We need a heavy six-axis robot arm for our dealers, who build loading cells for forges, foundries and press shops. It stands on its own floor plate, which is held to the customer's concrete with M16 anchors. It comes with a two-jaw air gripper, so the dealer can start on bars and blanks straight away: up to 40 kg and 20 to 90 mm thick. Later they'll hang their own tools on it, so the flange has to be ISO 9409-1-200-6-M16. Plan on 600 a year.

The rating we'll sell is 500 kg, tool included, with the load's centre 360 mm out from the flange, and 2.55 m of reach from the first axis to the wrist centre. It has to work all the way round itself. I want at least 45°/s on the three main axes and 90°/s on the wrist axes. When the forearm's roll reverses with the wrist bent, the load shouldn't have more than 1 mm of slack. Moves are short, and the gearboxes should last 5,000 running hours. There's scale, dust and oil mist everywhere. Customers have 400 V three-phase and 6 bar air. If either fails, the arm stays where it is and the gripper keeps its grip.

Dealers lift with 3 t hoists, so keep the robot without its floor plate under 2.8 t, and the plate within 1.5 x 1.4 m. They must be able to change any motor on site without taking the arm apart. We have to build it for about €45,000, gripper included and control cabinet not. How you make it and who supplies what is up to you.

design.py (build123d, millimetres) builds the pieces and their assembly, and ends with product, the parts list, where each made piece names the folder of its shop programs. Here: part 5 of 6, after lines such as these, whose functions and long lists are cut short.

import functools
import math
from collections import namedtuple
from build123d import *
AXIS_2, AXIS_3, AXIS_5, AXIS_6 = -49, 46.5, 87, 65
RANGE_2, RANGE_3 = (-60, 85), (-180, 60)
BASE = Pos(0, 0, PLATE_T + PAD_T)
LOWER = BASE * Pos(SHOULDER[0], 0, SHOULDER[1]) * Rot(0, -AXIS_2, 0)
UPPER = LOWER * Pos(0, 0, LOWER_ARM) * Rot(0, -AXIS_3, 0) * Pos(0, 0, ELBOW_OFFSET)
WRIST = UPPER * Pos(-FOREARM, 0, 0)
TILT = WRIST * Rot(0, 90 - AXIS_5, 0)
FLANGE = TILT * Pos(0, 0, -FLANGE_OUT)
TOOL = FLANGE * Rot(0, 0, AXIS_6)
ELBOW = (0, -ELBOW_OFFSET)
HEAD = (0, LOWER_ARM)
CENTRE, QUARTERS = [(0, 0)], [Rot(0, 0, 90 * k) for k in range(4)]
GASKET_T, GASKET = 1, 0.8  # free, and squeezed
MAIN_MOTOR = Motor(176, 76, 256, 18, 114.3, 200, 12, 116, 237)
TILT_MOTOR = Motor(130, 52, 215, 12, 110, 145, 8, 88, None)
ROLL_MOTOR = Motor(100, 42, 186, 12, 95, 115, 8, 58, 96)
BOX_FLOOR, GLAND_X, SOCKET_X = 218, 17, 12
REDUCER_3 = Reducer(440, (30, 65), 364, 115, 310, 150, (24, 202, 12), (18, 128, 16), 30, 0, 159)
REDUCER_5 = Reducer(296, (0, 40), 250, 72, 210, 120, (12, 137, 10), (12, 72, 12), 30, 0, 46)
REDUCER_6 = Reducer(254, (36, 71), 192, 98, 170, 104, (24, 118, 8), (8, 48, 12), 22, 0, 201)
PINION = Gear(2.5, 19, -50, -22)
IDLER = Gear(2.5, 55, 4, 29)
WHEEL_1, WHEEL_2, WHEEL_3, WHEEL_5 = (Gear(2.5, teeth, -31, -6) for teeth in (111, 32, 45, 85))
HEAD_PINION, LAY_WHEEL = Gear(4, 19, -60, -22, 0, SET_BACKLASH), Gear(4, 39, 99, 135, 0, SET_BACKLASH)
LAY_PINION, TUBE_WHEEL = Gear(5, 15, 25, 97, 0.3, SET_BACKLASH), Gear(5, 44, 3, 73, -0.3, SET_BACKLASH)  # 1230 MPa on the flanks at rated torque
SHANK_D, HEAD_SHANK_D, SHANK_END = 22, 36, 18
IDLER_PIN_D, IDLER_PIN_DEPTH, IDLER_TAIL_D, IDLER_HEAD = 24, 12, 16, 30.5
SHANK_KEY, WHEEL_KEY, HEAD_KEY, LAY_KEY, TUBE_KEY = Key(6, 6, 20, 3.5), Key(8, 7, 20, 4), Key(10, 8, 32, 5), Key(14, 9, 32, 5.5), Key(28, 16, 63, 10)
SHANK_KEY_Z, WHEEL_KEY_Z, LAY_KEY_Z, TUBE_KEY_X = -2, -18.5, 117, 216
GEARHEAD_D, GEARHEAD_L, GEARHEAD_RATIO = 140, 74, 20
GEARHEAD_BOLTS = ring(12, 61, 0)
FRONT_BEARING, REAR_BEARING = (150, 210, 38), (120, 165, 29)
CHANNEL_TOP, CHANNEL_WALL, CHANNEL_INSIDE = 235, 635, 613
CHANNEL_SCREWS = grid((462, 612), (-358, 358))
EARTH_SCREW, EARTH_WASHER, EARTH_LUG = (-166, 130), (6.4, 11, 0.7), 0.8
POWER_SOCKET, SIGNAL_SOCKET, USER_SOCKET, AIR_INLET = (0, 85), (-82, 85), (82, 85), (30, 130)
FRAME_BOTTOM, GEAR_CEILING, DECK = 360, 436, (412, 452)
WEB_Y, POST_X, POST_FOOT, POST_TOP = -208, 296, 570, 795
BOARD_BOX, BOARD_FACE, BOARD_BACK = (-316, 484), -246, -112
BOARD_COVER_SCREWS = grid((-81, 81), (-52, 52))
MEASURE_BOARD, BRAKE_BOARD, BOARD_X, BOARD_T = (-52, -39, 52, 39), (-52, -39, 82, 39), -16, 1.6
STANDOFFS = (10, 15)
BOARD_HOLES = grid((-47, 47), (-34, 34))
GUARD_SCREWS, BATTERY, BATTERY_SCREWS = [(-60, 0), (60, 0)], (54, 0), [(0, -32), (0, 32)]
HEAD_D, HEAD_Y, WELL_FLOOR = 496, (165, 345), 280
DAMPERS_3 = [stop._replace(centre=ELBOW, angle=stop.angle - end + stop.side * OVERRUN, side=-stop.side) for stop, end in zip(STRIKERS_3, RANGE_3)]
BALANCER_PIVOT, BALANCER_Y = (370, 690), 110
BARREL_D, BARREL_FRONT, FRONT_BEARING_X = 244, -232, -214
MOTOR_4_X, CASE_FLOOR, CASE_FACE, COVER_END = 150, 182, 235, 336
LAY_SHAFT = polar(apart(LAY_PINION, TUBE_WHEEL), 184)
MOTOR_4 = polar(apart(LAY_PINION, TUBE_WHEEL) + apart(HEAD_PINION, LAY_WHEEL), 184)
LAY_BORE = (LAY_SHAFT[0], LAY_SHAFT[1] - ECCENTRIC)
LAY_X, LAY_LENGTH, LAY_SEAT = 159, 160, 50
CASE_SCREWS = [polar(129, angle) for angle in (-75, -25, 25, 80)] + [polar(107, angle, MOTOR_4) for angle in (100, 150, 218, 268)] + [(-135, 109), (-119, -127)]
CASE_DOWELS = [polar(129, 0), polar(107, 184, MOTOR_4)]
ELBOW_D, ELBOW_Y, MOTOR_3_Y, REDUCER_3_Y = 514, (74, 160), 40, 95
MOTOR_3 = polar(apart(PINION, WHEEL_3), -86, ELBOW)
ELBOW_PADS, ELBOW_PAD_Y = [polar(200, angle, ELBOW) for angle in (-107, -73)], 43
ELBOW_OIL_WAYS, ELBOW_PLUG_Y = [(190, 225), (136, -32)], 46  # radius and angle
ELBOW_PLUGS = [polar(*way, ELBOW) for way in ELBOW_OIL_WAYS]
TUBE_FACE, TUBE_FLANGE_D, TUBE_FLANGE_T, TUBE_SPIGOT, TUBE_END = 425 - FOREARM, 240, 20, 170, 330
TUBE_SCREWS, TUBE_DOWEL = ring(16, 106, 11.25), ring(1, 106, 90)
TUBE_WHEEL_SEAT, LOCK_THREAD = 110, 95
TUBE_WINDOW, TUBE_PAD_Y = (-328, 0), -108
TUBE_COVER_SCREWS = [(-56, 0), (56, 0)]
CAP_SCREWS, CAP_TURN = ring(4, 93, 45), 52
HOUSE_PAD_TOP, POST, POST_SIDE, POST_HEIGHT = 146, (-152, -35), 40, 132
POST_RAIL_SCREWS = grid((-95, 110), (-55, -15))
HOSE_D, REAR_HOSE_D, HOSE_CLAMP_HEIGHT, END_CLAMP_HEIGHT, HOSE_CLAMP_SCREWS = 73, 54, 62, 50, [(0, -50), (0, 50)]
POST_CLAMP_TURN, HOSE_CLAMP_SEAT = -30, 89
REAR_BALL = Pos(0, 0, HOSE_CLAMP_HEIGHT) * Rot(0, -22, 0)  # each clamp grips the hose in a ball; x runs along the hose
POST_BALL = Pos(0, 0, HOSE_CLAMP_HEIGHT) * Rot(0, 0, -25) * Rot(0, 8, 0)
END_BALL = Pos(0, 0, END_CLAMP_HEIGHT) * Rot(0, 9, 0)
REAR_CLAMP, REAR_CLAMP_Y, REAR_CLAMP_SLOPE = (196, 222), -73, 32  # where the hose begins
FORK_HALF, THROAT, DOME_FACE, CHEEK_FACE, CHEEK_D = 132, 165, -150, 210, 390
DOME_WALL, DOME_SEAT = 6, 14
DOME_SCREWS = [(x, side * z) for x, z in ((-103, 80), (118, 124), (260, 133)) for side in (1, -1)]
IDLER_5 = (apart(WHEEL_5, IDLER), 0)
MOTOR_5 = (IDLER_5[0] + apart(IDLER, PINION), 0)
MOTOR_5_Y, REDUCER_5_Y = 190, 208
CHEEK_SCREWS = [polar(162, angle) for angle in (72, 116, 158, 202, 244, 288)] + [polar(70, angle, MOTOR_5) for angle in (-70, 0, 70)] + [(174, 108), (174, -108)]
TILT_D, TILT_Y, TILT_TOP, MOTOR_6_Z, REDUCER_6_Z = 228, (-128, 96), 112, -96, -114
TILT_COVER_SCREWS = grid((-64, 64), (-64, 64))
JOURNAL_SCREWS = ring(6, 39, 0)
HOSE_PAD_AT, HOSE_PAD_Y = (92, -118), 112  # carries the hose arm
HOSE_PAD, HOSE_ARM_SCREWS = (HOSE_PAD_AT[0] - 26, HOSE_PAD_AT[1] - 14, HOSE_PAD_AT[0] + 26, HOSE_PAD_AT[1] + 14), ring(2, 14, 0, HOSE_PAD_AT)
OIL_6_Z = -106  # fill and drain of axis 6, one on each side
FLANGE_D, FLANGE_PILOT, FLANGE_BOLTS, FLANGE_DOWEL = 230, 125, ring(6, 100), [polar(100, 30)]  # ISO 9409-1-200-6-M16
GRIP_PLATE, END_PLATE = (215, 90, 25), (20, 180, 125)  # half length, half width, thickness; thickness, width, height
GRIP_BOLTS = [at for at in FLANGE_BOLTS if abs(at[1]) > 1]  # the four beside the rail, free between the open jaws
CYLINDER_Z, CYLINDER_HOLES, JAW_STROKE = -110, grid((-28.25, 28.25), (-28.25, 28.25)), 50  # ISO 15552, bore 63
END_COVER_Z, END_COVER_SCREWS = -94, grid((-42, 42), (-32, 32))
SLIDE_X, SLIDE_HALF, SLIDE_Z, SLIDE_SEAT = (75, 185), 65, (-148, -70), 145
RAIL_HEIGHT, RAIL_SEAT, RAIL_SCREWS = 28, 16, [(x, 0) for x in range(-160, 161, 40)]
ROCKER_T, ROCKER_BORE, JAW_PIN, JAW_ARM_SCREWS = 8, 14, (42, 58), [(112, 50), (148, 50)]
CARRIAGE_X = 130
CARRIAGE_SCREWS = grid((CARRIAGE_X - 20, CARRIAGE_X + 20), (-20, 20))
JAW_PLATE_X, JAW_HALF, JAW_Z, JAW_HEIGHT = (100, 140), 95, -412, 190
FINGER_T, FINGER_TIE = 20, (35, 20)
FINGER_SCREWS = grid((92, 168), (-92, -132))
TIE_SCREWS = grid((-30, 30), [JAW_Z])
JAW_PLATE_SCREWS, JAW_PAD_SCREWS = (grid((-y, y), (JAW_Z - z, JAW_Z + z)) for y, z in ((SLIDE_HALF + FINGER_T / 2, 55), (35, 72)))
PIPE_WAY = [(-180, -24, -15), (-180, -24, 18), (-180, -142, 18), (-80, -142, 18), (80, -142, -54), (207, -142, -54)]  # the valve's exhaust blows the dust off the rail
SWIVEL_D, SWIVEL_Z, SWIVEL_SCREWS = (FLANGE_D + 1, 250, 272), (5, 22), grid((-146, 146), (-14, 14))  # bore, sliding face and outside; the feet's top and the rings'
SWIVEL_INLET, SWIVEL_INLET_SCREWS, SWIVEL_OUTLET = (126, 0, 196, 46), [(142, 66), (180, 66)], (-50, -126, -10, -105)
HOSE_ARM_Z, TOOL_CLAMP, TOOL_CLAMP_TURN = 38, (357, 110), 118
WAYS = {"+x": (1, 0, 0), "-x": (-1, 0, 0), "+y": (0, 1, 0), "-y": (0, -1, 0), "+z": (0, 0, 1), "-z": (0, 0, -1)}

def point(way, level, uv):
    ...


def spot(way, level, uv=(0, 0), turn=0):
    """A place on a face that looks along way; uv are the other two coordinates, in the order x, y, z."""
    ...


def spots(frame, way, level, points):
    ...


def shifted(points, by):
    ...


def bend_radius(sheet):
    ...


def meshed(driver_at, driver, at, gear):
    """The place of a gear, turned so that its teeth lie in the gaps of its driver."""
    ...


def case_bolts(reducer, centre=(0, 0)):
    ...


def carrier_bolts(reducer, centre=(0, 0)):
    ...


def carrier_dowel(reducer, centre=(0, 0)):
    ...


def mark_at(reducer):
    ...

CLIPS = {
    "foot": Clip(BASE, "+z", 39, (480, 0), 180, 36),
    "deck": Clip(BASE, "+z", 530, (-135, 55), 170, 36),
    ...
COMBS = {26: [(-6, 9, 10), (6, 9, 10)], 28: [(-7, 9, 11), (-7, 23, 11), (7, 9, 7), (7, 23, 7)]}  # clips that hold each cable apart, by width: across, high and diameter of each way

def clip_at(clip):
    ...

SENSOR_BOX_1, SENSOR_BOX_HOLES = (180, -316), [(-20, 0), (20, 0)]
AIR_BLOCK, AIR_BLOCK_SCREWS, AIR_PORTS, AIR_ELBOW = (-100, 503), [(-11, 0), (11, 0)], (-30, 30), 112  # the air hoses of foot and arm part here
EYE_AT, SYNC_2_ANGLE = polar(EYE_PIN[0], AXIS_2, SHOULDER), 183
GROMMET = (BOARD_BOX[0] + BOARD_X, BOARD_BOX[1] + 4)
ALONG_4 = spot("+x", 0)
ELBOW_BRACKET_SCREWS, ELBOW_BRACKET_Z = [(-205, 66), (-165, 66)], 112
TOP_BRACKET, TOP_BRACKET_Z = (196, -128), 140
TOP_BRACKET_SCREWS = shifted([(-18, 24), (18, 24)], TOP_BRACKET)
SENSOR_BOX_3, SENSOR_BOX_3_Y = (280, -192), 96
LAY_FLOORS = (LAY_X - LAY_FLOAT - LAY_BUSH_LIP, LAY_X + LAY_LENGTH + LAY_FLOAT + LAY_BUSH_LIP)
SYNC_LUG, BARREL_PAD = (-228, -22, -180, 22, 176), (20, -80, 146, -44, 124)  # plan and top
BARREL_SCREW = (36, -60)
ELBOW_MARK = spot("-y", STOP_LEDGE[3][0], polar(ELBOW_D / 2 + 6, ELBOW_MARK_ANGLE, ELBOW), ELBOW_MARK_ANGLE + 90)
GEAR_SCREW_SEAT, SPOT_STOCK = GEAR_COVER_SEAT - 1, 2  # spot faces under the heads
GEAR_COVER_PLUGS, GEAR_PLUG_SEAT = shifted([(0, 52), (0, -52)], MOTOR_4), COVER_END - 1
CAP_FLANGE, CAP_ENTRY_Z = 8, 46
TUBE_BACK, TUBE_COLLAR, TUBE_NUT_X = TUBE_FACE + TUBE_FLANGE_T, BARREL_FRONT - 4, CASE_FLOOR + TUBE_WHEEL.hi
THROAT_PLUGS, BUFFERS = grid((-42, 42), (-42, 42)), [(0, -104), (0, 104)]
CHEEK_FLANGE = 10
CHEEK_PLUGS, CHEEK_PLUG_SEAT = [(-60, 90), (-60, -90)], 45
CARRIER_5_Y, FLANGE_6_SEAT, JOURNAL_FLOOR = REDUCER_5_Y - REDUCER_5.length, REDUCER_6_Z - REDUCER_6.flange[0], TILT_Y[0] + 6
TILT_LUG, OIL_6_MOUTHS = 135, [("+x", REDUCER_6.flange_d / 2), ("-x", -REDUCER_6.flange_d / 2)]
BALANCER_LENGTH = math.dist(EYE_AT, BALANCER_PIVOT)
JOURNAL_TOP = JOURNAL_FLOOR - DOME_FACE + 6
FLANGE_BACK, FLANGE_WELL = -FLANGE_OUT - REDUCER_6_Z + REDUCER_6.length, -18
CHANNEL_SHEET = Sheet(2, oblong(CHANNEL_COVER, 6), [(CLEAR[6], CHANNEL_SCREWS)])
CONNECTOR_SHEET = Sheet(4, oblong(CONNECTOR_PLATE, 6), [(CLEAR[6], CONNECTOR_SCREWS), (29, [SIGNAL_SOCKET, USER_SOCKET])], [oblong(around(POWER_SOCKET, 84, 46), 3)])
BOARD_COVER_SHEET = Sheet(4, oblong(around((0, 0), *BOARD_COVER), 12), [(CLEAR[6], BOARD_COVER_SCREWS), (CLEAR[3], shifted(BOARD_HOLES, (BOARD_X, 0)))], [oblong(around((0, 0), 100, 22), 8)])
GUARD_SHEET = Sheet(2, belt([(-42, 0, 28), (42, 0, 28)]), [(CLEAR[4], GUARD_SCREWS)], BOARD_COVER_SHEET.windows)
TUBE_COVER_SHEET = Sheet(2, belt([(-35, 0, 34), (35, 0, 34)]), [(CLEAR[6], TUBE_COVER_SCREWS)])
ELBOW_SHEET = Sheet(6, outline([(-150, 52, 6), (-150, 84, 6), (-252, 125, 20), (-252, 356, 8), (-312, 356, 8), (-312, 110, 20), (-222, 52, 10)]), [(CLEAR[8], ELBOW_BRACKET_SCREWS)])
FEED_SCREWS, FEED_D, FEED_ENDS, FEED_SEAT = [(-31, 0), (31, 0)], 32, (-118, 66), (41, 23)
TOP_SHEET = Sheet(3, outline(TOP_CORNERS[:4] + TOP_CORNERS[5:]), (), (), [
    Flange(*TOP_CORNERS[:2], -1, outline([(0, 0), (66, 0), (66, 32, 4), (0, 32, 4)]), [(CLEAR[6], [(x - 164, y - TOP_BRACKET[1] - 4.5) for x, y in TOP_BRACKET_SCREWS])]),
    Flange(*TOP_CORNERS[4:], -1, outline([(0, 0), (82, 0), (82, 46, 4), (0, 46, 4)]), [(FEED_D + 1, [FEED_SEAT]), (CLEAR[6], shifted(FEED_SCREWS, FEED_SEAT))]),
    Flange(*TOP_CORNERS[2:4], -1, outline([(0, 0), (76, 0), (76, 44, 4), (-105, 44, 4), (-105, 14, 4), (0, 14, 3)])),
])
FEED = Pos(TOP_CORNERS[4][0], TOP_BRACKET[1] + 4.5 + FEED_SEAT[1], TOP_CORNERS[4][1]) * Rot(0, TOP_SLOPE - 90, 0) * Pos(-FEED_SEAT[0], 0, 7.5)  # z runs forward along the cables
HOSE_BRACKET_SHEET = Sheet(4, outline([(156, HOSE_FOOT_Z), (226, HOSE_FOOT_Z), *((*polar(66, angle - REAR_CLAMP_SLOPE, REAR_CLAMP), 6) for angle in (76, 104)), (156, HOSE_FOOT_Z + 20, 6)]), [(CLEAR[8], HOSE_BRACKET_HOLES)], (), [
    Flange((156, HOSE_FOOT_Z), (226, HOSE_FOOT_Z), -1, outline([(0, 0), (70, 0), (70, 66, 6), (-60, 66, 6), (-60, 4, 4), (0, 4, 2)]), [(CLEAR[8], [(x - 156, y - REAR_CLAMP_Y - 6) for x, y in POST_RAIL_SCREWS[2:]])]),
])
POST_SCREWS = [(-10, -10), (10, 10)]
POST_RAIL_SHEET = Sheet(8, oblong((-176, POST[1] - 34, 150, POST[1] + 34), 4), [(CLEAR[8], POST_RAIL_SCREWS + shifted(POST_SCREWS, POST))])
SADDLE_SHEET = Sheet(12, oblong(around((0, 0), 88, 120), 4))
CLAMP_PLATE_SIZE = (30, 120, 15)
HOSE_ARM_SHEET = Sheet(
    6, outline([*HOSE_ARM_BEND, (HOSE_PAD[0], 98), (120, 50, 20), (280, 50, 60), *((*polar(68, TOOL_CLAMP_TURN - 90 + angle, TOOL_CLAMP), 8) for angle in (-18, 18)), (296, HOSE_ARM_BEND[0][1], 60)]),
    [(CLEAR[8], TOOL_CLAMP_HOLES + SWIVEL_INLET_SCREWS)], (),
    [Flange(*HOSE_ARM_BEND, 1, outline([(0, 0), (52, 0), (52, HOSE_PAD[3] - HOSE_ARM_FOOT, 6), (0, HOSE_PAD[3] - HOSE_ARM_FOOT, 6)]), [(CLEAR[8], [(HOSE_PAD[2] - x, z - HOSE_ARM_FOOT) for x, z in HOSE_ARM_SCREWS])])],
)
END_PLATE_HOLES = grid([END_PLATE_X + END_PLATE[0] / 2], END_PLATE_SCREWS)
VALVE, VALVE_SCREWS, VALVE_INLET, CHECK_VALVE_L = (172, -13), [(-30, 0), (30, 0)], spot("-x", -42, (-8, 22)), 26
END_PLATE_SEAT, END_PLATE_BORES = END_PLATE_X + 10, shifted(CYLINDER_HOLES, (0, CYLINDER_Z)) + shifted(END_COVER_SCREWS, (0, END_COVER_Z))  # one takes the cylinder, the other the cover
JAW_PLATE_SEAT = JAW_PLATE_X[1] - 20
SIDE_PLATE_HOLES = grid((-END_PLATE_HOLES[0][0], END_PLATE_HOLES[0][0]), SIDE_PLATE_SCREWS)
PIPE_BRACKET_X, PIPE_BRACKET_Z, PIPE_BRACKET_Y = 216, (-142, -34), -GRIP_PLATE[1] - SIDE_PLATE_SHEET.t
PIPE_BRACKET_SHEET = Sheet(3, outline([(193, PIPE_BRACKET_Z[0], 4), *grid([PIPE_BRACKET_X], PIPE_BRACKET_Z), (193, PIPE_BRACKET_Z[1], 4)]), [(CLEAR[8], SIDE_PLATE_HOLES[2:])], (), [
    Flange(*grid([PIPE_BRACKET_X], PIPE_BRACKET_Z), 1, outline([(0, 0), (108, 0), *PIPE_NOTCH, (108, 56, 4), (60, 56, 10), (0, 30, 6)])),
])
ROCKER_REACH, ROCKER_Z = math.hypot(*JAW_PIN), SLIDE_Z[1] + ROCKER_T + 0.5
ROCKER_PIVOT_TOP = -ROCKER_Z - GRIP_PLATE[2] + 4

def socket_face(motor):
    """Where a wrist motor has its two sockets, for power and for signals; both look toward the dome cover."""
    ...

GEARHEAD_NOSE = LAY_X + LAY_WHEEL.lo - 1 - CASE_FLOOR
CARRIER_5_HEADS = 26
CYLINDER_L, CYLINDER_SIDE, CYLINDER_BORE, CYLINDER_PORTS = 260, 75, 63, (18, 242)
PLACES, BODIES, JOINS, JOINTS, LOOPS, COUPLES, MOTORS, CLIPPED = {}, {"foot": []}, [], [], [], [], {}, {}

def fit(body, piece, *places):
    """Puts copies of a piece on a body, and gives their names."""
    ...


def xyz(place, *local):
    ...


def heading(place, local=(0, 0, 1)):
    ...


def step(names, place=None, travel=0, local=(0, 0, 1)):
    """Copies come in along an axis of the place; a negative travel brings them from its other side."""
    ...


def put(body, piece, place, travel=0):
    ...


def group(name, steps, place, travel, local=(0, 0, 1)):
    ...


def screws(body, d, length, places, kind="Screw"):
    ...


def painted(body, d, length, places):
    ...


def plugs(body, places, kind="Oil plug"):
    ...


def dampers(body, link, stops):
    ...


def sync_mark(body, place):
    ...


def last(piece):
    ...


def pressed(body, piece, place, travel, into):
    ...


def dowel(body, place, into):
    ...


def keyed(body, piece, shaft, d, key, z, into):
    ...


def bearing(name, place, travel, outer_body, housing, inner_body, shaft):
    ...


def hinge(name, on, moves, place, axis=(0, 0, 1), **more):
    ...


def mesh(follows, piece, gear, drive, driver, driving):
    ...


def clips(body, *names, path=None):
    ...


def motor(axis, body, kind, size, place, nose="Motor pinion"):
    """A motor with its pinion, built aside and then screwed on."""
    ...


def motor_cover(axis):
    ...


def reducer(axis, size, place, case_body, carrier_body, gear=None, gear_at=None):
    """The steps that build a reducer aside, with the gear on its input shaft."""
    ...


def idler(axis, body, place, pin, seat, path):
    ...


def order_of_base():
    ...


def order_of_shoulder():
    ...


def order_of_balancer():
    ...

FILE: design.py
def order_of_upper_arm():
    along, gearing = UPPER * ALONG_4, UPPER * spot("+y", REDUCER_3_Y, ELBOW)
    motor_3, motor_4 = UPPER * spot("-y", MOTOR_3_Y, MOTOR_3, -90), UPPER * spot("-x", MOTOR_4_X, MOTOR_4, 180)
    gearhead, wheel = along * spot("+z", CASE_FLOOR, MOTOR_4), along * Pos(0, 0, CASE_FLOOR)
    front, rear = along * spot("-z", FRONT_BEARING_X + FRONT_BEARING[2]), wheel * Pos(0, 0, -REAR_BEARING[2])
    lay = meshed(wheel, TUBE_WHEEL, along * spot("+z", LAY_X, LAY_SHAFT), LAY_PINION)
    pinion = meshed(lay, LAY_WHEEL, gearhead * spot("-z", GEARHEAD_NOSE + HEAD_PINION.hi), HEAD_PINION)
    hinge("axis 3", "lower arm", "arm house", gearing, (0, 0, -1), range=[end - AXIS_3 for end in RANGE_3])
    hinge("axis 4", "arm house", "forearm", along, (0, 0, -1), range=[-300, 300])
    hinge("lay shaft", "arm house", "lay shaft", lay, (0, 0, -1))
    hinge("gearhead", "arm house", "gearhead", pinion)
    unit = reducer(3, REDUCER_3, gearing, "arm house", "lower arm", "Elbow gear", meshed(motor_3, PINION, gearing, WHEEL_3))
    PLACES["Reducer 3 carrier"] = [LOWER * spot("+y", REDUCER_3_Y, HEAD)]
    head = fit("arm house", "Gearhead case", gearhead) + fit("gearhead", "Gearhead output", pinion * spot("-z", GEARHEAD_NOSE + HEAD_PINION.hi))
    house = [
        put("arm house", "Arm house", UPPER),
        pressed("arm house", "Front bearing outer ring", front, 80, "Arm house"),
        pressed("arm house", "Rear bearing outer ring", rear, 100, "Arm house"),
        *group("tube", [  # the cones go on hot; as the tube goes in, a split ring at its collar pushes the seal home
            put("forearm", "Arm tube", along),
            pressed("arm house", "Front seal", along * Pos(0, 0, BARREL_FRONT + 1), 580, "Arm house"),
            pressed("forearm", "Front bearing inner ring", front, -560, "Arm tube"),
        ], along, -620),
        pressed("forearm", "Rear bearing inner ring", rear, 200, "Arm tube"),
        keyed("forearm", "Tube key", along, TUBE_WHEEL_SEAT, TUBE_KEY, TUBE_KEY_X, "Arm tube"),
        pressed("arm house", "Eccentric bush", along * spot("+z", LAY_FLOORS[0], LAY_BORE), 90, "Arm house"),
        step(head, gearhead, 100),
        screws("arm house", 8, 75, spots(gearhead, "+z", GEARHEAD_L - 10, GEARHEAD_BOLTS)),
        *group("gearhead pinion", [put("gearhead", "Gearhead pinion", pinion), keyed("gearhead", "Gearhead key", pinion, HEAD_SHANK_D, HEAD_KEY, SHANK_KEY_Z, "Gearhead pinion")], gearhead, 60),
        *group("gears 4", [  # the two large gears overlap, so they go in together, in mesh
            put("lay shaft", "Lay shaft", lay),
            keyed("lay shaft", "Lay key", lay, LAY_SEAT, LAY_KEY, LAY_KEY_Z, "Lay shaft"),
            pressed("lay shaft", "Lay gear", lay, 70, "Lay shaft"),
            *(bearing("Lay bearing", seat, -30, "arm house", None, "lay shaft", "Lay shaft-1") for seat in (lay, lay * spot("-z", LAY_LENGTH))),
            {**pressed("forearm", "Tube gear", wheel, 60, "Arm tube"), "from": heading(along, -Vector(LAY_BORE).normalized())},
        ], lay, 180),
        put("forearm", "Tube nut", along * Pos(0, 0, TUBE_NUT_X), 120),
        *(dowel("arm house", place, "Arm house") for place in spots(along, "+z", CASE_FACE, CASE_DOWELS)),
        *group("gear cover", [
            put("arm house", "Gear cover", along),
            pressed("arm house", "Eccentric bush", along * spot("-z", LAY_FLOORS[1], LAY_BORE, 180), 110, "Gear cover"),
            pressed("arm house", "Tail seal", along * spot("-z", TUBE_END - 4), 110, "Gear cover"),
        ], along, 120),
        painted("arm house", 8, 60, spots(along, "+z", GEAR_SCREW_SEAT, CASE_SCREWS)),
        plugs("arm house", spots(along, "+z", GEAR_PLUG_SEAT, GEAR_COVER_PLUGS)),
        *group("reducer 3", unit, gearing, 130),
        screws("arm house", 12, 55, spots(gearing, "+z", REDUCER_3.flange[1], case_bolts(REDUCER_3))),
        plugs("arm house", spots(UPPER, "-y", ELBOW_PLUG_Y, ELBOW_PLUGS), "Painted oil plug"),
        plugs("arm house", spots(UPPER, "-y", ELBOW_PAD_Y, ELBOW_PADS)),
        *sync_mark("arm house", UPPER * ELBOW_MARK),
        painted("arm house", 8, 16, spots(UPPER, "+z", BARREL_PAD[4], [BARREL_SCREW])),
        *dampers("arm house", UPPER, DAMPERS_3),
    ]
    rail = UPPER * Pos(0, 0, HOUSE_PAD_TOP)
    steps = [
        *group("arm house", house, gearing, -160),
        painted("lower arm", 16, 60, spots(LOWER, "+y", WELL_FLOOR, carrier_bolts(REDUCER_3, HEAD))),
        *motor(3, "arm house", "Main motor", MAIN_MOTOR, motor_3),
        *motor(4, "arm house", "Main motor", MAIN_MOTOR, motor_4, "Gearhead sun"),
        put("arm house", "Elbow bracket", UPPER * Pos(0, 0, ELBOW_BRACKET_Z), 60),
        painted("arm house", 8, 16, spots(UPPER, "+z", ELBOW_BRACKET_Z + ELBOW_SHEET.t, ELBOW_BRACKET_SCREWS)),
        step(fit("arm house", "Top bracket", UPPER * spot("-y", TOP_BRACKET[1])), UPPER, 40),
        screws("arm house", 6, 12, spots(UPPER, "+z", TOP_BRACKET_Z + TOP_SHEET.t, TOP_BRACKET_SCREWS)),
        put("arm house", "Cable feed-through", FEED_AT, 130),
        painted("arm house", 6, 16, spots(FEED_AT, "+z", 6, FEED_SCREWS)),
        {"put": fit("arm house", "Clip nut", *spots(FEED_AT, "-z", -TOP_SHEET.t, FEED_SCREWS)), "path": [heading(FEED_AT, (0, 0, -8)), heading(UPPER, (0, 120, 0))]},
        put("arm house", "Sensor box", SENSOR_BOX_3_AT, 30),
        screws("arm house", 6, 45, spots(SENSOR_BOX_3_AT, "+z", 34, SENSOR_BOX_HOLES)),
        *group("post", [
            put("arm house", "Post rail", rail),
            put("arm house", "Hose post", POST_AT, 30),
            screws("arm house", 8, 25, spots(POST_AT, "-z", -POST_RAIL_SHEET.t, POST_SCREWS)),
            put("arm house", "Post saddle", POST_AT * Pos(0, 0, POST_HEIGHT), 30),
            screws("arm house", 8, 25, spots(POST_AT, "+z", POST_HEIGHT + SADDLE_SHEET.t, POST_SCREWS), "Countersunk screw"),
        ], rail, 40),
        screws("arm house", 8, 20, spots(rail, "+z", POST_RAIL_SHEET.t, POST_RAIL_SCREWS[:2])),
        *group("rear clamp", [
            put("arm house", "Hose bracket", UPPER * spot("-y", REAR_CLAMP_Y)),
            put("arm house", "Hose clamp", REAR_CLAMP_AT, 30),
            screws("arm house", 8, 100, spots(REAR_CLAMP_AT, "+z", HOSE_CLAMP_SEAT, HOSE_CLAMP_SCREWS)),
            step(fit("arm house", "Clamp nut", *spots(REAR_CLAMP_AT, "-z", -HOSE_BRACKET_SHEET.t, HOSE_CLAMP_SCREWS)), REAR_CLAMP_AT, -15),
        ], rail, 60, (0, 1, 0)),
        screws("arm house", 8, 25, spots(rail, "+z", POST_RAIL_SHEET.t + HOSE_BRACKET_SHEET.t, POST_RAIL_SCREWS[2:])),
        put("arm house", "Post clamp", POST_CLAMP_AT, 30),
        screws("arm house", 8, 100, spots(POST_CLAMP_AT, "+z", HOSE_CLAMP_SEAT, HOSE_CLAMP_SCREWS)),
    ]
    JOINS.append(["Gearhead pinion-1", head[1], "press"])
    mesh("rotor 3", "Motor pinion", PINION, "input 3", "Elbow gear", WHEEL_3)
    mesh("lay shaft", "Lay shaft", LAY_PINION, "axis 4", "Tube gear", TUBE_WHEEL)
    mesh("gearhead", "Gearhead pinion", HEAD_PINION, "lay shaft", "Lay gear", LAY_WHEEL)
    COUPLES.append({"follows": "rotor 4", "drive": "gearhead", "ratio": GEARHEAD_RATIO, "between": [last("Gearhead sun"), head[1]], "unit": True})
    return steps

def order_of_wrist():
    gearing_5, gearing_6, flange = WRIST * spot("-y", REDUCER_5_Y), TILT * spot("-z", REDUCER_6_Z), TOOL * spot("-z", 0)
    motor_5, motor_6 = WRIST * spot("-y", MOTOR_5_Y, MOTOR_5, 90), TILT * Pos(0, 0, MOTOR_6_Z)
    cheek, journal = WRIST * spot("+y", CHEEK_FACE), TILT * spot("-y", JOURNAL_FLOOR)
    idler_at = meshed(motor_5, PINION, WRIST * spot("+y", CHEEK_FACE, IDLER_5), IDLER)
    hinge("axis 5", "forearm", "tilt", WRIST, (0, -1, 0), range=[-100 - AXIS_5, 100 - AXIS_5])
    hinge("axis 6", "tilt", "flange", TOOL, range=[-360 - AXIS_6, 360 - AXIS_6])
    unit_5, key_5, gear_5 = reducer(5, REDUCER_5, gearing_5, "forearm", "tilt", "Wrist gear", meshed(idler_at, IDLER, gearing_5, WHEEL_5))
    JOINTS[-1]["axis"] = heading(gearing_5)
    unit_6 = reducer(6, REDUCER_6, gearing_6, "tilt", "flange")
    PLACES["Reducer 5 carrier"], PLACES["Reducer 6 carrier"] = [TILT * spot("-y", REDUCER_5_Y)], [flange * Pos(0, 0, FLANGE_BACK - REDUCER_6.length)]
    tilt = [
        put("tilt", "Tilt body", TILT),
        step(unit_6, gearing_6, 100),
        painted("tilt", 8, 40, spots(gearing_6, "+z", REDUCER_6.flange[1] - 9, case_bolts(REDUCER_6))),
        *motor(6, "tilt", "Roll motor", ROLL_MOTOR, motor_6, "Reducer 6 input"),
        dowel("tilt", TILT * spot("+y", CARRIER_5_Y, *carrier_dowel(REDUCER_5)), "Tilt body"),
        *group("tool flange", [put("flange", "Tool flange", flange), dowel("flange", flange * spot("-z", FLANGE_BACK, *carrier_dowel(REDUCER_6)), "Tool flange"), dowel("flange", flange * Pos(*FLANGE_DOWEL), "Tool flange")], flange, 40),
        screws("flange", 12, 30, spots(flange, "+z", FLANGE_WELL, carrier_bolts(REDUCER_6))),
        *sync_mark("tilt", gearing_6 * mark_at(REDUCER_6)),
        *(plugs("tilt", spots(TILT, way, x - sum(WAYS[way]), [(0, OIL_6_Z)]), "Blanking screw") for way, x in OIL_6_MOUTHS),
        step(fit("tilt", "Hose arm", FLANGE * Pos(0, 0, HOSE_ARM_Z)), TILT, 40, (0, 1, 0)),
        screws("tilt", 8, 20, spots(TILT, "+y", HOSE_PAD_Y + HOSE_ARM_SHEET.t, HOSE_ARM_SCREWS)),
    ]
    wrist = [
        put("forearm", "Wrist housing", WRIST),
        plugs("forearm", spots(WRIST, "-x", THROAT, THROAT_PLUGS)),
        step(fit("forearm", "Wrist buffer", *spots(WRIST, "-x", THROAT, BUFFERS)), WRIST, -30, (1, 0, 0)),
        *group("tilt body", tilt, TILT, -340),
        *group("reducer 5", [unit_5, key_5], gearing_5, -150),
        screws("forearm", 10, 45, spots(gearing_5, "-z", 11, case_bolts(REDUCER_5))),
        screws("tilt", 12, 110, spots(TILT, "+y", REDUCER_5_Y - CARRIER_5_HEADS, carrier_bolts(REDUCER_5))),
        gear_5,
        *group("tilt journal", [
            put("tilt", "Tilt journal", journal),
            bearing("Tilt bearing", WRIST * spot("+y", DOME_FACE), 50, "forearm", None, "tilt", "Tilt journal-1"),
        ], journal, 50),
        screws("tilt", 8, 50, spots(journal, "+z", JOURNAL_TOP, JOURNAL_SCREWS), "Countersunk screw"),
        *idler(5, "forearm", idler_at, "Wrist idler pin", "Wrist housing", [heading(cheek, (0, 0, 50))]),
        screws("forearm", 10, 60, [idler_at * Pos(0, 0, IDLER_HEAD)], "Countersunk screw"),
        *motor(5, "forearm", "Tilt motor", TILT_MOTOR, motor_5),
        put("forearm", "Cheek gasket", cheek, 50),
        put("forearm", "Cheek cover", cheek * Pos(0, 0, GASKET), 50),
        painted("forearm", 6, 20, spots(cheek, "+z", GASKET + CHEEK_FLANGE, CHEEK_SCREWS)),
        plugs("forearm", spots(cheek, "+z", GASKET + CHEEK_PLUG_SEAT, CHEEK_PLUGS)),
    ]
    mesh("idler 5", "Idler gear", IDLER, "input 5", "Wrist gear", WHEEL_5)
    mesh("rotor 5", "Motor pinion", PINION, "idler 5", "Idler gear", IDLER)
    return [
        dowel("forearm", UPPER * spot("-x", TUBE_FACE, *TUBE_DOWEL), "Arm tube"),
        *group("wrist", wrist, WRIST, -160, (1, 0, 0)),
        *(
            {"put": fit("forearm", "Painted screw M12x40", *spots(UPPER, "+x", TUBE_BACK, half)), "path": [heading(UPPER, (45, 0, 0)), heading(UPPER, (0, side * 500, 0))]}
            for half, side in ((TUBE_SCREWS[4:12], -1), (TUBE_SCREWS[12:] + TUBE_SCREWS[:4], 1))
        ),
    ]


def order_of_gripper():
    under = TOOL * spot("-z", -GRIP_PLATE[2])
    sides = {"jaw 1": TOOL, "jaw 2": TOOL * Rot(0, 0, 180)}
    guide = fit("flange", "Guide rail", under) + [name for jaw, side in sides.items() for name in fit(jaw, "Guide carriage", side * spot("-z", -GRIP_PLATE[2], (CARRIAGE_X, 0)))]
    steps = [put("flange", "Gripper plate", TOOL), step(guide, under, 40), screws("flange", 8, 30, spots(under, "+z", RAIL_SEAT, RAIL_SCREWS[3:6:2]))]
    jaws, cylinder = [], TOOL * spot("+x", GRIP_PLATE[0], (0, CYLINDER_Z))
    opened, closed = (math.degrees(math.atan2(JAW_PIN[1], JAW_PIN[0] - travel)) for travel in (0, JAW_STROKE))
    rocker = TOOL * spot("+z", ROCKER_Z, turn=opened - 90)
    hinge("rocker", "flange", "rocker", rocker, range=[0, round(closed - opened, 2)])
    for (jaw, side), block in zip(sides.items(), guide[1:]):
        JOINTS.append({"name": jaw, "type": "slide", "on": "flange", "moves": jaw, "at": xyz(side, CARRIAGE_X, 0, -55), "axis": heading(side, (-1, 0, 0)), "range": [0, JAW_STROKE]})
        LOOPS.append({"between": ["rocker", jaw], "type": "slot", "at": xyz(side, *JAW_PIN, ROCKER_Z + ROCKER_T / 2), "axis": heading(TOOL), "along": heading(rocker, (0, 1, 0))})
        steps.append({**screws("flange", 8, 30, spots(side, "-z", -GRIP_PLATE[2] - RAIL_SEAT, RAIL_SCREWS[-3:])), "aside": {block: heading(side, (-CARRIAGE_X, 0, 0))}})
        outer = SLIDE_HALF + FINGER_T
        fingers = [
            put(jaw, "Jaw plate", side),
            *(step(fit(jaw, "Finger", side * spot("-y", level)), side, 30, (1, 0, 0)) for level in (-SLIDE_HALF, outer)),
            screws(jaw, 10, 40, spots(side, "-x", JAW_PLATE_SEAT, JAW_PLATE_SCREWS)),
            step(fit(jaw, "Finger tie", side), side, 60, (1, 0, 0)),
            screws(jaw, 10, 40, spots(side, "-x", JAW_PLATE_SEAT, TIE_SCREWS)),
            step(fit(jaw, "Jaw pad", side), side, -30, (1, 0, 0)),
            screws(jaw, 10, 55, spots(side, "+x", JAW_PLATE_X[1], JAW_PAD_SCREWS)),
        ]
        jaws += [
            *group(f"slide of {jaw}", [
                put(jaw, "Jaw slide", side),
                put(jaw, "Jaw arm", side * Pos(0, 0, SLIDE_Z[1]), 20),
                screws(jaw, 10, 25, spots(side, "+z", SLIDE_Z[1] + ROCKER_T, JAW_ARM_SCREWS)),
                pressed(jaw, "Jaw pin", side * Pos(*JAW_PIN, SLIDE_Z[1]), 30, "Jaw arm"),
            ], side, -120),
            screws(jaw, 8, 90, spots(side, "-z", SLIDE_Z[0], CARRIAGE_SCREWS)),
            *([step(fit(jaw, "Screw M12x60", side * spot("-x", SLIDE_SEAT, (0, CYLINDER_Z))), side, -136, (1, 0, 0))] if jaw == "jaw 1" else []),
            *group(f"fingers of {jaw}", fingers, side, -90),
            *(screws(jaw, 10, 40, spots(side, way, sign * outer, FINGER_SCREWS)) for way, sign in (("-y", -1), ("+y", 1))),
        ]
    steps += [
        put("rocker", "Rocker", rocker, -30),
        put("flange", "Rocker pivot", under, 40),
        screws("flange", 8, 55, spots(under, "+z", ROCKER_PIVOT_TOP, CENTRE)),
        *group("cylinder", [
            put("flange", "End plate", TOOL),
            step(fit("flange", "Cylinder body", cylinder) + fit("jaw 1", "Cylinder rod", cylinder), cylinder, 50),
            screws("flange", 8, 25, spots(TOOL, "-x", END_PLATE_SEAT, shifted(CYLINDER_HOLES, (0, CYLINDER_Z)))),
        ], TOOL, -60),
        *group("end cover", [
            put("flange", "End plate", sides["jaw 2"]),
            put("flange", "End cover", sides["jaw 2"] * spot("+x", GRIP_PLATE[0], (0, END_COVER_Z)), 30),
            screws("flange", 8, 25, spots(sides["jaw 2"], "-x", END_PLATE_SEAT, shifted(END_COVER_SCREWS, (0, END_COVER_Z)))),
        ], TOOL, -60),
        *(screws("flange", 10, 45, spots(side, "+z", 0, END_PLATE_HOLES)) for side in sides.values()),
        put("flange", "Valve", VALVE_AT, 40),
        screws("flange", 5, 40, spots(VALVE_AT, "+z", 30, VALVE_SCREWS)),
        put("flange", "Non-return valve", VALVE_AT * VALVE_INLET, 20),
        step(fit("flange", "Swivel rotor", TOOL) + fit("tilt", "Swivel stator", FLANGE) + fit("tilt", "Swivel inlet", FLANGE), TOOL, 50),
        screws("flange", 6, 16, spots(TOOL, "+z", SWIVEL_Z[0], SWIVEL_SCREWS)),
    ]
    near, far, bracket = (TOOL * spot("-y", y) for y in (-GRIP_PLATE[1], -PIPE_BRACKET_Y, PIPE_BRACKET_Y))
    clamp_plate = TOOL_CLAMP_AT * spot("-z", -HOSE_ARM_SHEET.t)
    JOINS.append(["Blow pipe-1", "Pipe union-1", "crimp"])  # by the union's cutting ring
    return [
        *group("gripper", steps + jaws, TOOL, -70),
        *(
            {"put": fit("flange", "Screw M16x50", *spots(under, "+z", 0, pair)), "path": [heading(under, (0, 0, 60)), heading(under, (0, side * 200, 0))]}
            for pair, side in ((GRIP_BOLTS[:2], 1), (GRIP_BOLTS[2:], -1))
        ),
        screws("tilt", 8, 20, spots(FLANGE, "+z", HOSE_ARM_Z + HOSE_ARM_SHEET.t, SWIVEL_INLET_SCREWS)),
        put("tilt", "Clamp plate", clamp_plate, 20),
        put("tilt", "Hose end clamp", TOOL_CLAMP_AT, 30),
        screws("tilt", 8, 35, spots(clamp_plate, "+z", CLAMP_PLATE_SIZE[2], HOSE_CLAMP_SCREWS)),
        put("flange", "Side plate", far, -30),
        screws("flange", 8, 20, spots(far, "-z", 0, SIDE_PLATE_HOLES)),
        put("flange", "Side plate", near, 30),
        screws("flange", 8, 20, spots(bracket, "+z", 0, SIDE_PLATE_HOLES[:2])),
        put("flange", "Pipe bracket", bracket, 30),
        screws("flange", 8, 25, spots(bracket, "+z", PIPE_BRACKET_SHEET.t, SIDE_PLATE_HOLES[2:])),
        {"group": "blow pipe", "steps": [put("flange", "Blow pipe", TOOL), put("flange", "Pipe union", UNION_AT, -30)]},
        step(["@blow pipe"], TOOL, 32),
        put("flange", "Air inlet nut", UNION_AT * spot("-z", -PIPE_BRACKET_SHEET.t), 30),
    ]


def order_of_covers():
    cap, dome, lid = UPPER * spot("+x", COVER_END, turn=CAP_TURN), WRIST * spot("-y", DOME_FACE), TILT * Pos(0, 0, TILT_TOP)
    stack, window = BOARD_COVER_AT * Pos(BOARD_X, 0, 0), UPPER * spot("-y", TUBE_PAD_Y, TUBE_WINDOW)
    boards = [
        put("frame", "Board cover", BOARD_COVER_AT),
        step(fit("frame", "Cover standoff", *spots(stack, "-z", 0, BOARD_HOLES)), stack, -20),
        screws("frame", 3, 8, spots(stack, "+z", BOARD_COVER_SHEET.t, BOARD_HOLES)),
        put("frame", "Brake release board", stack * Pos(0, 0, -STANDOFFS[0] - BOARD_T), -30),
        step(fit("frame", "Board standoff", *spots(stack, "-z", -STANDOFFS[0] - BOARD_T, BOARD_HOLES)), stack, -20),
        put("frame", "Measurement board", stack * spot("-z", -sum(STANDOFFS) - BOARD_T), 30),
        screws("frame", 3, 8, spots(stack, "-z", -sum(STANDOFFS) - 2 * BOARD_T, BOARD_HOLES)),
        put("frame", "Button membrane", BOARD_COVER_AT * Pos(0, 0, BOARD_COVER_SHEET.t), 20),
        put("frame", "Button guard", BOARD_COVER_AT * Pos(0, 0, BOARD_COVER_SHEET.t + GASKET), 20),
        screws("frame", 4, 8, spots(BOARD_COVER_AT, "+z", BOARD_COVER_SHEET.t + GASKET + GUARD_SHEET.t, GUARD_SCREWS)),
    ]
    return [
        *clips("foot", "foot", path=[(0, 0, CHANNEL_TOP - 15), (500, 0, 0)]),  # each clip is closed round the harness as this is laid
        *clips("frame", "deck", "shoulder", "web", "hoses", "web top", "post"),
        *clips("lower arm", "arm low", path=[(0, 45, 0), (0, 0, -30), (0, 400, 0)]),
        *clips("lower arm", "arm high"),
        *clips("arm house", "elbow out", "elbow in", "barrel", "motors"),
        *clips("forearm", "neck", "cheek"),
        put("frame", "Battery", BATTERY_AT, 150),
        screws("frame", 4, 8, spots(BATTERY_AT, "+z", 3, BATTERY_SCREWS)),
        put("frame", "Board gasket", BOARD_COVER_AT * Pos(0, 0, -GASKET), 30),
        *group("boards", boards, BOARD_COVER_AT, 70),
        screws("frame", 6, 12, spots(BOARD_COVER_AT, "+z", BOARD_COVER_SHEET.t, BOARD_COVER_SCREWS)),
        pressed("frame", "Cable entry", BASE * spot("+y", BOARD_BACK - 10, GROMMET), 40, "Frame"),  # once the leads' slack is drawn back
        *(one for axis in (1, 2, 3, 4) for one in motor_cover(axis)),
        put("arm house", "Cap gasket", cap, 40),  # gasket and cap hang on the wrist's cables from when these are threaded
        put("arm house", "Rear cap", cap * Pos(0, 0, GASKET), 40),
        painted("arm house", 6, 16, spots(cap, "+z", GASKET + CAP_FLANGE, CAP_SCREWS)),
        pressed("arm house", "Cap cable entry", cap * spot("+x", 75, (0, GASKET + CAP_ENTRY_Z)), 30, "Rear cap"),
        put("forearm", "Tube gasket", window, 30),
        put("forearm", "Tube cover", window * Pos(0, 0, GASKET), 30),
        screws("forearm", 6, 12, spots(window, "+z", GASKET + TUBE_COVER_SHEET.t, TUBE_COVER_SCREWS)),
        put("tilt", "Tilt gasket", lid, 100),
        put("tilt", "Tilt cover", lid * Pos(0, 0, GASKET), 100),
        painted("tilt", 6, 16, spots(lid, "+z", GASKET + 7, TILT_COVER_SCREWS)),
        put("forearm", "Dome gasket", dome, 60),
        put("forearm", "Dome cover", dome * Pos(0, 0, GASKET), 60),
        painted("forearm", 6, 25, spots(dome, "+z", GASKET + DOME_SEAT, DOME_SCREWS)),
        *(
            {"put": fit("foot", name, EARTH_AT * Pos(0, 0, z)), "path": [heading(EARTH_AT, (0, 0, 50)), heading(BASE, (0, 0, 150)), heading(BASE, (500, 0, 0))]}
            for name, z in (("Earth lock washer", -EARTH_WASHER[2]), ("Earth screw", EARTH_LUG))
        ),
        put("foot", "Channel cover", BASE * Pos(0, 0, CHANNEL_TOP), 40),
        screws("foot", 6, 12, spots(BASE, "+z", CHANNEL_TOP + CHANNEL_SHEET.t, CHANNEL_SCREWS)),
    ]


BALANCER = BASE * Plane(point("y", BALANCER_Y, BALANCER_PIVOT), (0, 1, 0), Vector(point("y", 0, EYE_AT)) - Vector(point("y", 0, BALANCER_PIVOT))).location
ROD = BALANCER * Pos(0, 0, BALANCER_LENGTH)
SENSOR_BOX_1_AT, SENSOR_BOX_3_AT = BASE * spot("-z", DECK[0], SENSOR_BOX_1, -90), UPPER * spot("-y", SENSOR_BOX_3_Y, SENSOR_BOX_3, 90)
AIR_BLOCK_AT = BASE * spot("+x", POST_X - 1, AIR_BLOCK)
BOARD_COVER_AT, BATTERY_AT = BASE * spot("-y", BOARD_FACE - GASKET, BOARD_BOX), BASE * spot("-y", BOARD_BACK - 10, *shifted([BATTERY], BOARD_BOX))
POST_AT = UPPER * spot("+z", HOUSE_PAD_TOP + POST_RAIL_SHEET.t, POST)
POST_CLAMP_AT, TOOL_CLAMP_AT = POST_AT * spot("+z", POST_HEIGHT + SADDLE_SHEET.t, turn=POST_CLAMP_TURN), FLANGE * spot("-z", HOSE_ARM_Z, TOOL_CLAMP, -TOOL_CLAMP_TURN)
REAR_CLAMP_AT, FEED_AT = UPPER * spot("+y", REAR_CLAMP_Y, REAR_CLAMP, REAR_CLAMP_SLOPE), UPPER * FEED
UNION_AT = TOOL * spot("-x", PIPE_BRACKET_X + bend_radius(PIPE_BRACKET_SHEET), PIPE_WAY[-1][1:])
VALVE_AT, EARTH_AT = TOOL * spot("-y", -GRIP_PLATE[1], VALVE), BASE * spot("-x", CHANNEL_INSIDE - EARTH_WASHER[2], EARTH_SCREW)
ORDER = [*order_of_base(), *order_of_shoulder(), *order_of_balancer(), *order_of_upper_arm(), *order_of_wrist(), *order_of_gripper(), *order_of_covers()]


# ---- Wiring; the cabinet is left out, so every supply begins at the sockets in the foot
# Rails: six three-phase drives, 400 V, on the power socket (motors 1 to 4: 12 A, 37 A peak; 5: 6.7 A; 6: 4 A).
#   Signal socket: +24 V, 4.2 A, for both boards and the release buttons; BRAKES, 24 V 3.9 A, which the cabinet's
#   two-channel stop circuit drops together with the motor contactors; RS-485; the chain of six winding thermistors.
#   User socket: 24 V 0.3 A for the sensor boxes on frame and arm house, and the gripper's valve. Air inlet: 6 bar.
#   The cabinet fuses each rail, and the brake release board each brake. The valve's spring closes the jaws and the
#   non-return valve keeps their air, so they hold when current or air fails; a pressure switch reports the grip.
# Each motor has a power cable from its drive, and a signal cable (resolver, thermistor, brake) from J1 to J6 of the
# measurement board, each with a plug of its own. The brake release board feeds the brakes through J8; the battery on
# J9 keeps the resolvers read and their turns counted.
# Earth: the foot is bonded to the power socket's leading PE terminal, here pin 25. The power cables' screens are clamped
# on that socket's screen bar and in the motors' glands; a signal cable's last core is the drain wire of its screen.
# All cables are made for torsion of 360 degrees a metre.
BRAKE_AMPS = {1: 0.75, 2: 0.75, 3: 0.75, 4: 0.75, 5: 0.5, 6: 0.4}
BASE_NETS = ["+24V", "GND", "BRAKES", "GND", "DATA_A", "DATA_B", "PTC0", "PTC6", "SCREEN"]
LINK_NETS = ["+24V", "GND", "BRAKES", *(f"BRAKE{axis}" for axis in BRAKE_AMPS)]
VALVE_NETS = ["+24V_USER", "RELEASE", "0V_USER", "GRIPPED"]
CORE_COLOURS = ["white", "brown", "green", "yellow", "grey", "pink", "blue", "red", "black", "violet", "grey-pink"]  # DIN 47100
PHASES = {"U": "brown", "V": "black", "W": "grey", "PE": "green-yellow"}
HOSE_LENGTH = 2460  # its loop on the far side is the slack that the wrist's turns take up
HOSE_WAY = [
    (-215, 50, 360), (-285, 120, 320), (-335, 200, 270), (-365, 290, 220), (-395, 385, 180), (-425, 480, 140), (-470, 570, 100), (-520, 660, 70), (-575, 750, 45), (-645, 830, 25), (-725, 900, 10),
    (-825, 930, -5), (-930, 930, -25), (-1025, 890, -45), (-1090, 805, -70), (-1105, 705, -100), (-1080, 605, -130), (-1015, 525, -165), (-935, 460, -200), (-865, 390, -225), (-805, 300, -245), (-760, 205, -260),
]
POWER_ARCH, SIGNAL_ARCH = [(20, -125, 246), (-61, -135, 241), (-120, -135, 211), (-176, -137, 137)], [(-10, -150, 231), (-67, -160, 186), (-115, -160, 121), (-170, -155, 56)]
MOTOR_CABLES = {axis: ("4x3.3", 12, "11x0.25") for axis in (1, 2, 3, 4)} | {5: ("4x1.25", 6.7, "11x0.14"), 6: ("4x0.75", 4, "11x0.14")}


def axis_nets(axis):
    return ["EXC", "EXC_N", f"SIN{axis}", f"SIN{axis}_N", f"COS{axis}", f"COS{axis}_N", f"PTC{axis - 1}", f"PTC{axis}", f"BRAKE{axis}", "GND", "SCREEN"]


def cable(kind, start, end, nets, amps, pins=None, colours=CORE_COLOURS):
    """The cores go to pins 1, 2, ... at the end, and to the given pins at the start."""
    numbers = range(1, len(nets) + 1)
    return {"kind": kind, "from": start, "to": end, "cores": [[net, str(a), str(b), colour, load] for net, a, b, colour, load in zip(nets, pins or numbers, numbers, colours, amps)]}


def plug(on, by, place, **more):
    return {"on": on, "by": by, "at": xyz(place), "out": heading(place), "row": heading(place, (1, 0, 0)), **more}


def held(by, place, along=(0, 0, 1)):
    return {**({"by": by} if by else {}), "at": xyz(place), "along": heading(place, along)}


def led(link, *points):
    return [xyz(link, *at) for at in points]


def tied(*via):
    return {"via": list(via), "cover": "ties"}

def main_harness():
    panel = BASE * spot("+x", CHANNEL_WALL + CONNECTOR_SHEET.t)
    ends = {
        "power": plug("Connector plate-1", "heavy-duty 25", panel * spot("-z", -14, POWER_SOCKET), drawn="Power socket-1", amps=16),
        "signal": plug("Connector plate-1", "M23 19", panel * spot("-z", -10, SIGNAL_SOCKET), drawn="Signal socket-1", keyed="insert coding N"),
        "user": plug("Connector plate-1", "M23 19", panel * spot("-z", -10, USER_SOCKET), drawn="Signal socket-2", keyed="insert coding S"),
        "earth": {"on": "Earth screw-1", "by": "ring M6", "at": xyz(EARTH_AT), "out": heading(BASE, (0, 1, 0)), "row": heading(EARTH_AT)},
        "air": plug("Air inlet-1", "fitting", panel * spot("-z", -16, AIR_INLET)),
        **{f"J{k}": {"board": "Measurement board-1", "ref": f"J{k}", "keyed": "numbered sleeves"} for k in range(1, 8)},
        **{f"box 1{side}": plug("Sensor box-1", "M12 4", SENSOR_BOX_1_AT * spot("+y", 14, (x, 17)), keyed="numbered sleeves") for side, x in (("a", -12), ("b", 12))},
        **{f"air {way}": plug("Air block-1", "fitting", AIR_BLOCK_AT * spot("+x", 24, (port, AIR_ELBOW))) for way, port in zip(("in", "out"), AIR_PORTS)},
        "box 3": plug("Sensor box-2", "M12 4", SENSOR_BOX_3_AT * spot("+z", 42, (0, -28))),
        "swivel signals": plug("Swivel inlet-1", "M8 4", FLANGE * spot("+x", SWIVEL_INLET[2], (33, 42))),
        "swivel air": plug("Swivel inlet-1", "fitting", FLANGE * spot("+x", SWIVEL_INLET[2], (13, 42))),
    }
    holds = {name: held(CLIPPED[name], clip.link * clip_at(clip) * Pos(0, 0, clip.d / 2 + 3), (1, 0, 0)) for name, clip in CLIPS.items() if clip.d not in COMBS}
    holds |= {f"{name} {way}": held(CLIPPED[name], clip.link * clip_at(clip) * Pos(0, y, z), (1, 0, 0)) for name, clip in CLIPS.items() for way, (y, z, _) in zip("abcd", COMBS.get(clip.d, ()))}
    holds |= {
        "entry": held("Cable entry-1", BASE * spot("+y", BOARD_BACK - 5, GROMMET)) | {"after": "Cable entry-1"},
        "journal": held(None, TILT * spot("-y", DOME_FACE + 10)) | {"body": "tilt"},
        "top": held("Cable feed-through-1", FEED_AT * Pos(0, 0, sum(FEED_ENDS) / 2)),
        **{f"{name} clamp": held(by, bore, (1, 0, 0)) for name, by, bore in (("rear", "Hose clamp-1", REAR_CLAMP_AT * REAR_BALL), ("post", "Post clamp-1", POST_CLAMP_AT * POST_BALL), ("tool", "Hose end clamp-1", TOOL_CLAMP_AT * END_BALL))},
    }
    cables = [
        cable("9x0.75 screened robot cable", "signal", "J7", BASE_NETS, [4.2, 4.2, 3.9, 3.9, 0.05, 0.05, 0.01, 0.01, 0]),
        cable("4x0.25 robot cable", "user", "box 1a", ["+24V_USER", "0V_USER", "SENSOR1A", "SENSOR1B"], [0.1] * 4),
        cable("4x0.25 robot cable", "user", "box 1b", ["+24V_USER", "0V_USER", "SENSOR2A", "SENSOR2B"], [0.1] * 4, range(13, 17)),
        cable("4x0.25 robot cable", "user", "box 3", ["+24V_USER", "0V_USER", "SENSOR3A", "SENSOR3B"], [0.1] * 4, range(5, 9)),
        cable("4x0.25 robot cable", "user", "swivel signals", VALVE_NETS, [0.1] * 4, range(9, 13)),
        {"kind": "black PU hose", "d": 8, "from": "air", "to": "air in"},
        {"kind": "red PU hose", "d": 8, "from": "air out", "to": "swivel air"},
    ]
    for axis, (power, amps, signal) in MOTOR_CABLES.items():
        place, size, housing = (MOTORS[axis][key] for key in ("place", "size", "housing"))
        sockets = [f"power {axis}", f"signal {axis}"]
        if size is MAIN_MOTOR:
            for name, by, x, fitting in zip(sockets, ("Mega-Fit 2x2", "Micro-Fit 2x6"), (-GLAND_X, GLAND_X), MOTORS[axis]["glands"]):
                ends[name] = plug(housing, by, place * spot("-y", 30, (x, size.socket)), fitted_in_place=True)
                holds[name + " gland"] = held(fitting, place * spot("-y", -size.side / 2 - 12, (x, size.socket)))
        else:
            for name, by, x in zip(sockets, ("Mini-Fit 2x2", "Micro-Fit 2x6"), (-SOCKET_X, SOCKET_X)):
                ends[name] = plug(housing, by, place * socket_face(size) * Pos(x, 0, 0), fitted_in_place=True)
        nets = [phase if phase == "PE" else f"{phase}{axis}" for phase in PHASES]
        feed = cable(f"orange {power} screened robot cable", "power", sockets[0], nets, [amps, amps, amps, 0], range(4 * axis - 3, 4 * axis + 1), PHASES.values())
        cables += [feed, cable(f"orange {signal} twisted-pair screened robot cable", f"J{axis}", sockets[1], axis_nets(axis), [0.03] * 8 + [BRAKE_AMPS[axis]] * 2 + [0])]
    pair = (("power", -GLAND_X), ("signal", GLAND_X))
    runs = [
        tied("power", 150, "foot"),
        ["power", 190, "earth"],
        *([name, 185, "foot"] for name in ("signal", "user", "air")),
        ["foot", 1130, *led(BASE, (330, 0, 45), (130, 0, 48), (0, 0, 170), (0, 0, 450), (-60, 25, 535)), "deck", 158, "shoulder"],
        tied("deck", 335, *led(BASE, (-240, 45, 535), (-320, -40, 495)), "entry"),
        *(["entry", 100, f"J{k}"] for k in range(1, 8)),
        tied("deck", 400, *led(BASE, (-215, 55, 590), (-190, 5, 650), (-125, -50, 600)), "web"),
        *(
            {"via": [
                "deck", 490, *led(BASE, (-200, 30, 600), (-150, -60, 620), (-40 - out, -135, 630)), f"web top {way}",
                480 + 2 * out, *led(BASE, (30 - out, -150, 830), (135, -152, 888 + out), (236 + out, -152, 820)), f"post {way}",
                420, *led(BASE, (298, -185 - out, 590), (320, -250 - out, 480), (316, -295 - out, 410)), f"box 1{way}",
            ], "cover": "conduit 7"} for way, out in (("a", 9), ("b", -9))
        ),
        tied("deck", 470, *led(BASE, (-190, 40, 575), (-150, -25, 560), (0, -65, 490)), "hoses"),
        *({"via": ["hoses", 340 + port / 3, *led(BASE, (260, -48, 482 + port / 4), (370, -18, 496 + port * 0.8)), f"air {way}"], "cover": "sleeve"} for way, port in zip(("in", "out"), AIR_PORTS)),
        *(["web", 435, *led(BASE, (-150, -265, 550), (-225, -300 - x, 620)), f"{kind} 1 gland"] for kind, x in pair),
        *(["web", 650 - x, *led(BASE, (-125, -290, 510), (-220, -440, 480 + x), (-335 + x, -510, 550)), f"{kind} 2 gland"] for kind, x in pair),
        ["shoulder", 910, *led(BASE, (-440, 40, 600), (-450, 35, 760)), "arm low"],
        tied("arm low", 715, *led(LOWER, (-75, 50, 420), (-20, 190, 560), (0, 325, 670)), "arm high"),
        ["arm high", 895, *led(LOWER, (0, 480, 1030)), *led(UPPER, (-180, 560, 20)), "elbow out"],
        tied("elbow out", 130, "elbow in", 460, *led(UPPER, (-200, 105, 150), (-50, 100, 140)), "barrel"),
        tied("barrel", 555, *led(UPPER, (240, 95, 150), (345, 40, 155), (350, -50, 150)), "top"),
        *(["top", over, *led(UPPER, *((x, y - out, z) for x, y, z in arch)), f"motors {way}", under, *led(UPPER, *sag), f"{kind} {axis} gland"] for way, kind, axis, out, over, arch, under, sag in (
            ("a", "power", 3, 0, 595, POWER_ARCH, 305, [(-205, -165, -185)]),
            ("b", "power", 4, 16, 620, POWER_ARCH, 330, [(-205, -190, -140), (-140, -220, -190)]),
            ("c", "signal", 3, -14, 555, SIGNAL_ARCH, 305, [(-190, -165, -160)]),
            ("d", "signal", 4, 6, 568, SIGNAL_ARCH, 320, [(-195, -200, -130), (-140, -250, -180)]),
        )),
        *([f"{kind} {axis} gland", length, f"{kind} {axis}"] for axis in (1, 2, 3, 4) for kind, length in (("power", 117), ("signal", 125))),
        {"via": ["barrel", 760, *led(UPPER, (260, 100, 125), (375, 100, 50), (440, 55, -50), (435, -5, -140), (365, -45, -185)), "box 3"], "cover": "conduit 10"},
        ["barrel", 1525, *led(UPPER, (300, 100, 136), (382, 53, 68), (320, 0, 0), (-400, 0, 0)), "neck"],
        *(["neck", 260, *led(WRIST, (306, -95, 2 * x), (265, -140, 2 * x), (222, -100, x)), f"{kind} 5"] for kind, x in (("power", -SOCKET_X), ("signal", SOCKET_X))),
        ["neck", 265, *led(WRIST, (300, -70, 50), (235, -145, 64)), "cheek", 570, *led(WRIST, (0, -175, 80), (-110, -175, 40), (-95, -190, -25), (-20, -195, -8)), "journal"],
        *(["journal", length, f"{kind} 6"] for kind, length in (("power", 74), ("signal", 77))),
        {"via": ["barrel", 380, *led(UPPER, (220, 100, 160), (295, 80, 172), (280, 32, 172)), "rear clamp"], "cover": "sleeve"},
        {"via": ["rear clamp", 440, *led(UPPER, (70, -85, 285), (-40, -120, 325)), "post clamp"], "cover": "conduit 40"},
        {"via": ["post clamp", HOSE_LENGTH, *led(UPPER, *HOSE_WAY), "tool clamp"], "cover": "conduit 55"},
        ["tool clamp", 305, *led(FLANGE, (385, 15, -15), (330, -5, 25)), "swivel signals"],
        ["tool clamp", 345, *led(FLANGE, (390, 5, -20), (330, -25, 20)), "swivel air"],
    ]
    return {"name": "Robot harness", "after": "Board gasket-1", "ends": ends, "holds": holds, "runs": runs, "cables": cables, "wires": [["PE", "power.25", "earth.1", "AWG12 green-yellow"]]}


def board_harnesses():
    link = {
        "name": "Brake link",
        "after": "Measurement board-1",
        "ends": {"J8": {"board": "Measurement board-1", "ref": "J8"}, "J1": {"board": "Brake release board-1", "ref": "J1"}},
        "runs": [["J8", 48, "J1"]],
        "wires": [[net, f"J8.{k}", f"J1.{k}", f"AWG20 {colour}", amps] for k, (net, colour, amps) in enumerate(zip(LINK_NETS, CORE_COLOURS, [3.9, 0.1, 3.9, *BRAKE_AMPS.values()]), 1)],
    }
    battery = {
        "name": "Battery lead",
        "after": "Board gasket-1",
        "ends": {"pack": plug("Battery-1", "lead", BATTERY_AT * Pos(0, 12, 31)), "J9": {"board": "Measurement board-1", "ref": "J9"}},
        "runs": [["pack", 115, "J9"]],
        "wires": [["VBAT", "pack.1", "J9.1", "AWG26 red", 0.05], ["GND", "pack.2", "J9.2", "AWG26 black", 0.05]],
    }
    return [link, battery]


def air_tube(name, d, start, end, *run):
    return {"name": name, "ends": {"inlet": start, "outlet": end}, "runs": [["inlet", *run, "outlet"]], "cables": [{"kind": "red PU hose", "d": d, "from": "inlet", "to": "outlet"}]}


def gripper_harnesses():
    front, rear = (plug("Cylinder body-1", "fitting", PLACES["Cylinder body"][0] * spot("-x", -CYLINDER_SIDE / 2 - 14, (0, port))) for port in CYLINDER_PORTS)
    opening, closing, exhaust = (plug("Valve-1", "fitting", VALVE_AT * Pos(x, 0, 30)) for x in (-16, 0, 16))
    air, signals = (TOOL * spot("+x", SWIVEL_OUTLET[2], (-115, VALVE[1] + z)) for z in (-8, 8))
    return [
        {
            "name": "Valve lead",
            "ends": {"swivel": plug("Swivel rotor-1", "lead", signals), "coil": plug("Valve-1", "M8 4", VALVE_AT * spot("-x", -42, (8, 22)))},
            "runs": [["swivel", 115, "coil"]],
            "cables": [cable("4x0.25 robot cable", "swivel", "coil", VALVE_NETS, [0.1] * 4)],
        },
        air_tube("Supply tube", 8, plug("Swivel rotor-1", "fitting", air), plug("Non-return valve-1", "fitting", VALVE_AT * VALVE_INLET * Pos(0, 0, CHECK_VALVE_L)), 116),
        air_tube("Opening tube", 6, opening, front, 260, *led(TOOL, (190, -190, -70), (233, -165, -110))),
        air_tube("Closing tube", 6, closing, rear, 410, *led(TOOL, (205, -195, -60), (300, -170, -105), (430, -125, -110))),
        air_tube("Exhaust tube", 6, exhaust, plug("Pipe union-1", "fitting", UNION_AT * spot("-z", -20)), 205, *led(TOOL, (220, -180, -30), (275, -175, -50))),
    ]


HARNESSES = [main_harness(), *board_harnesses(), *gripper_harnesses()]


# ---- The list of pieces
ORANGE = "#e2641a paint"
IRON, CAST_ALLOY, GEAR_STEEL, ALLOY_STEEL, MILD_STEEL, ALUMINIUM = "ductile iron", "aluminium A356", "case-hardening steel 16MnCr5", "alloy steel 42CrMo4", "mild steel S235", "aluminium 6061-T6"
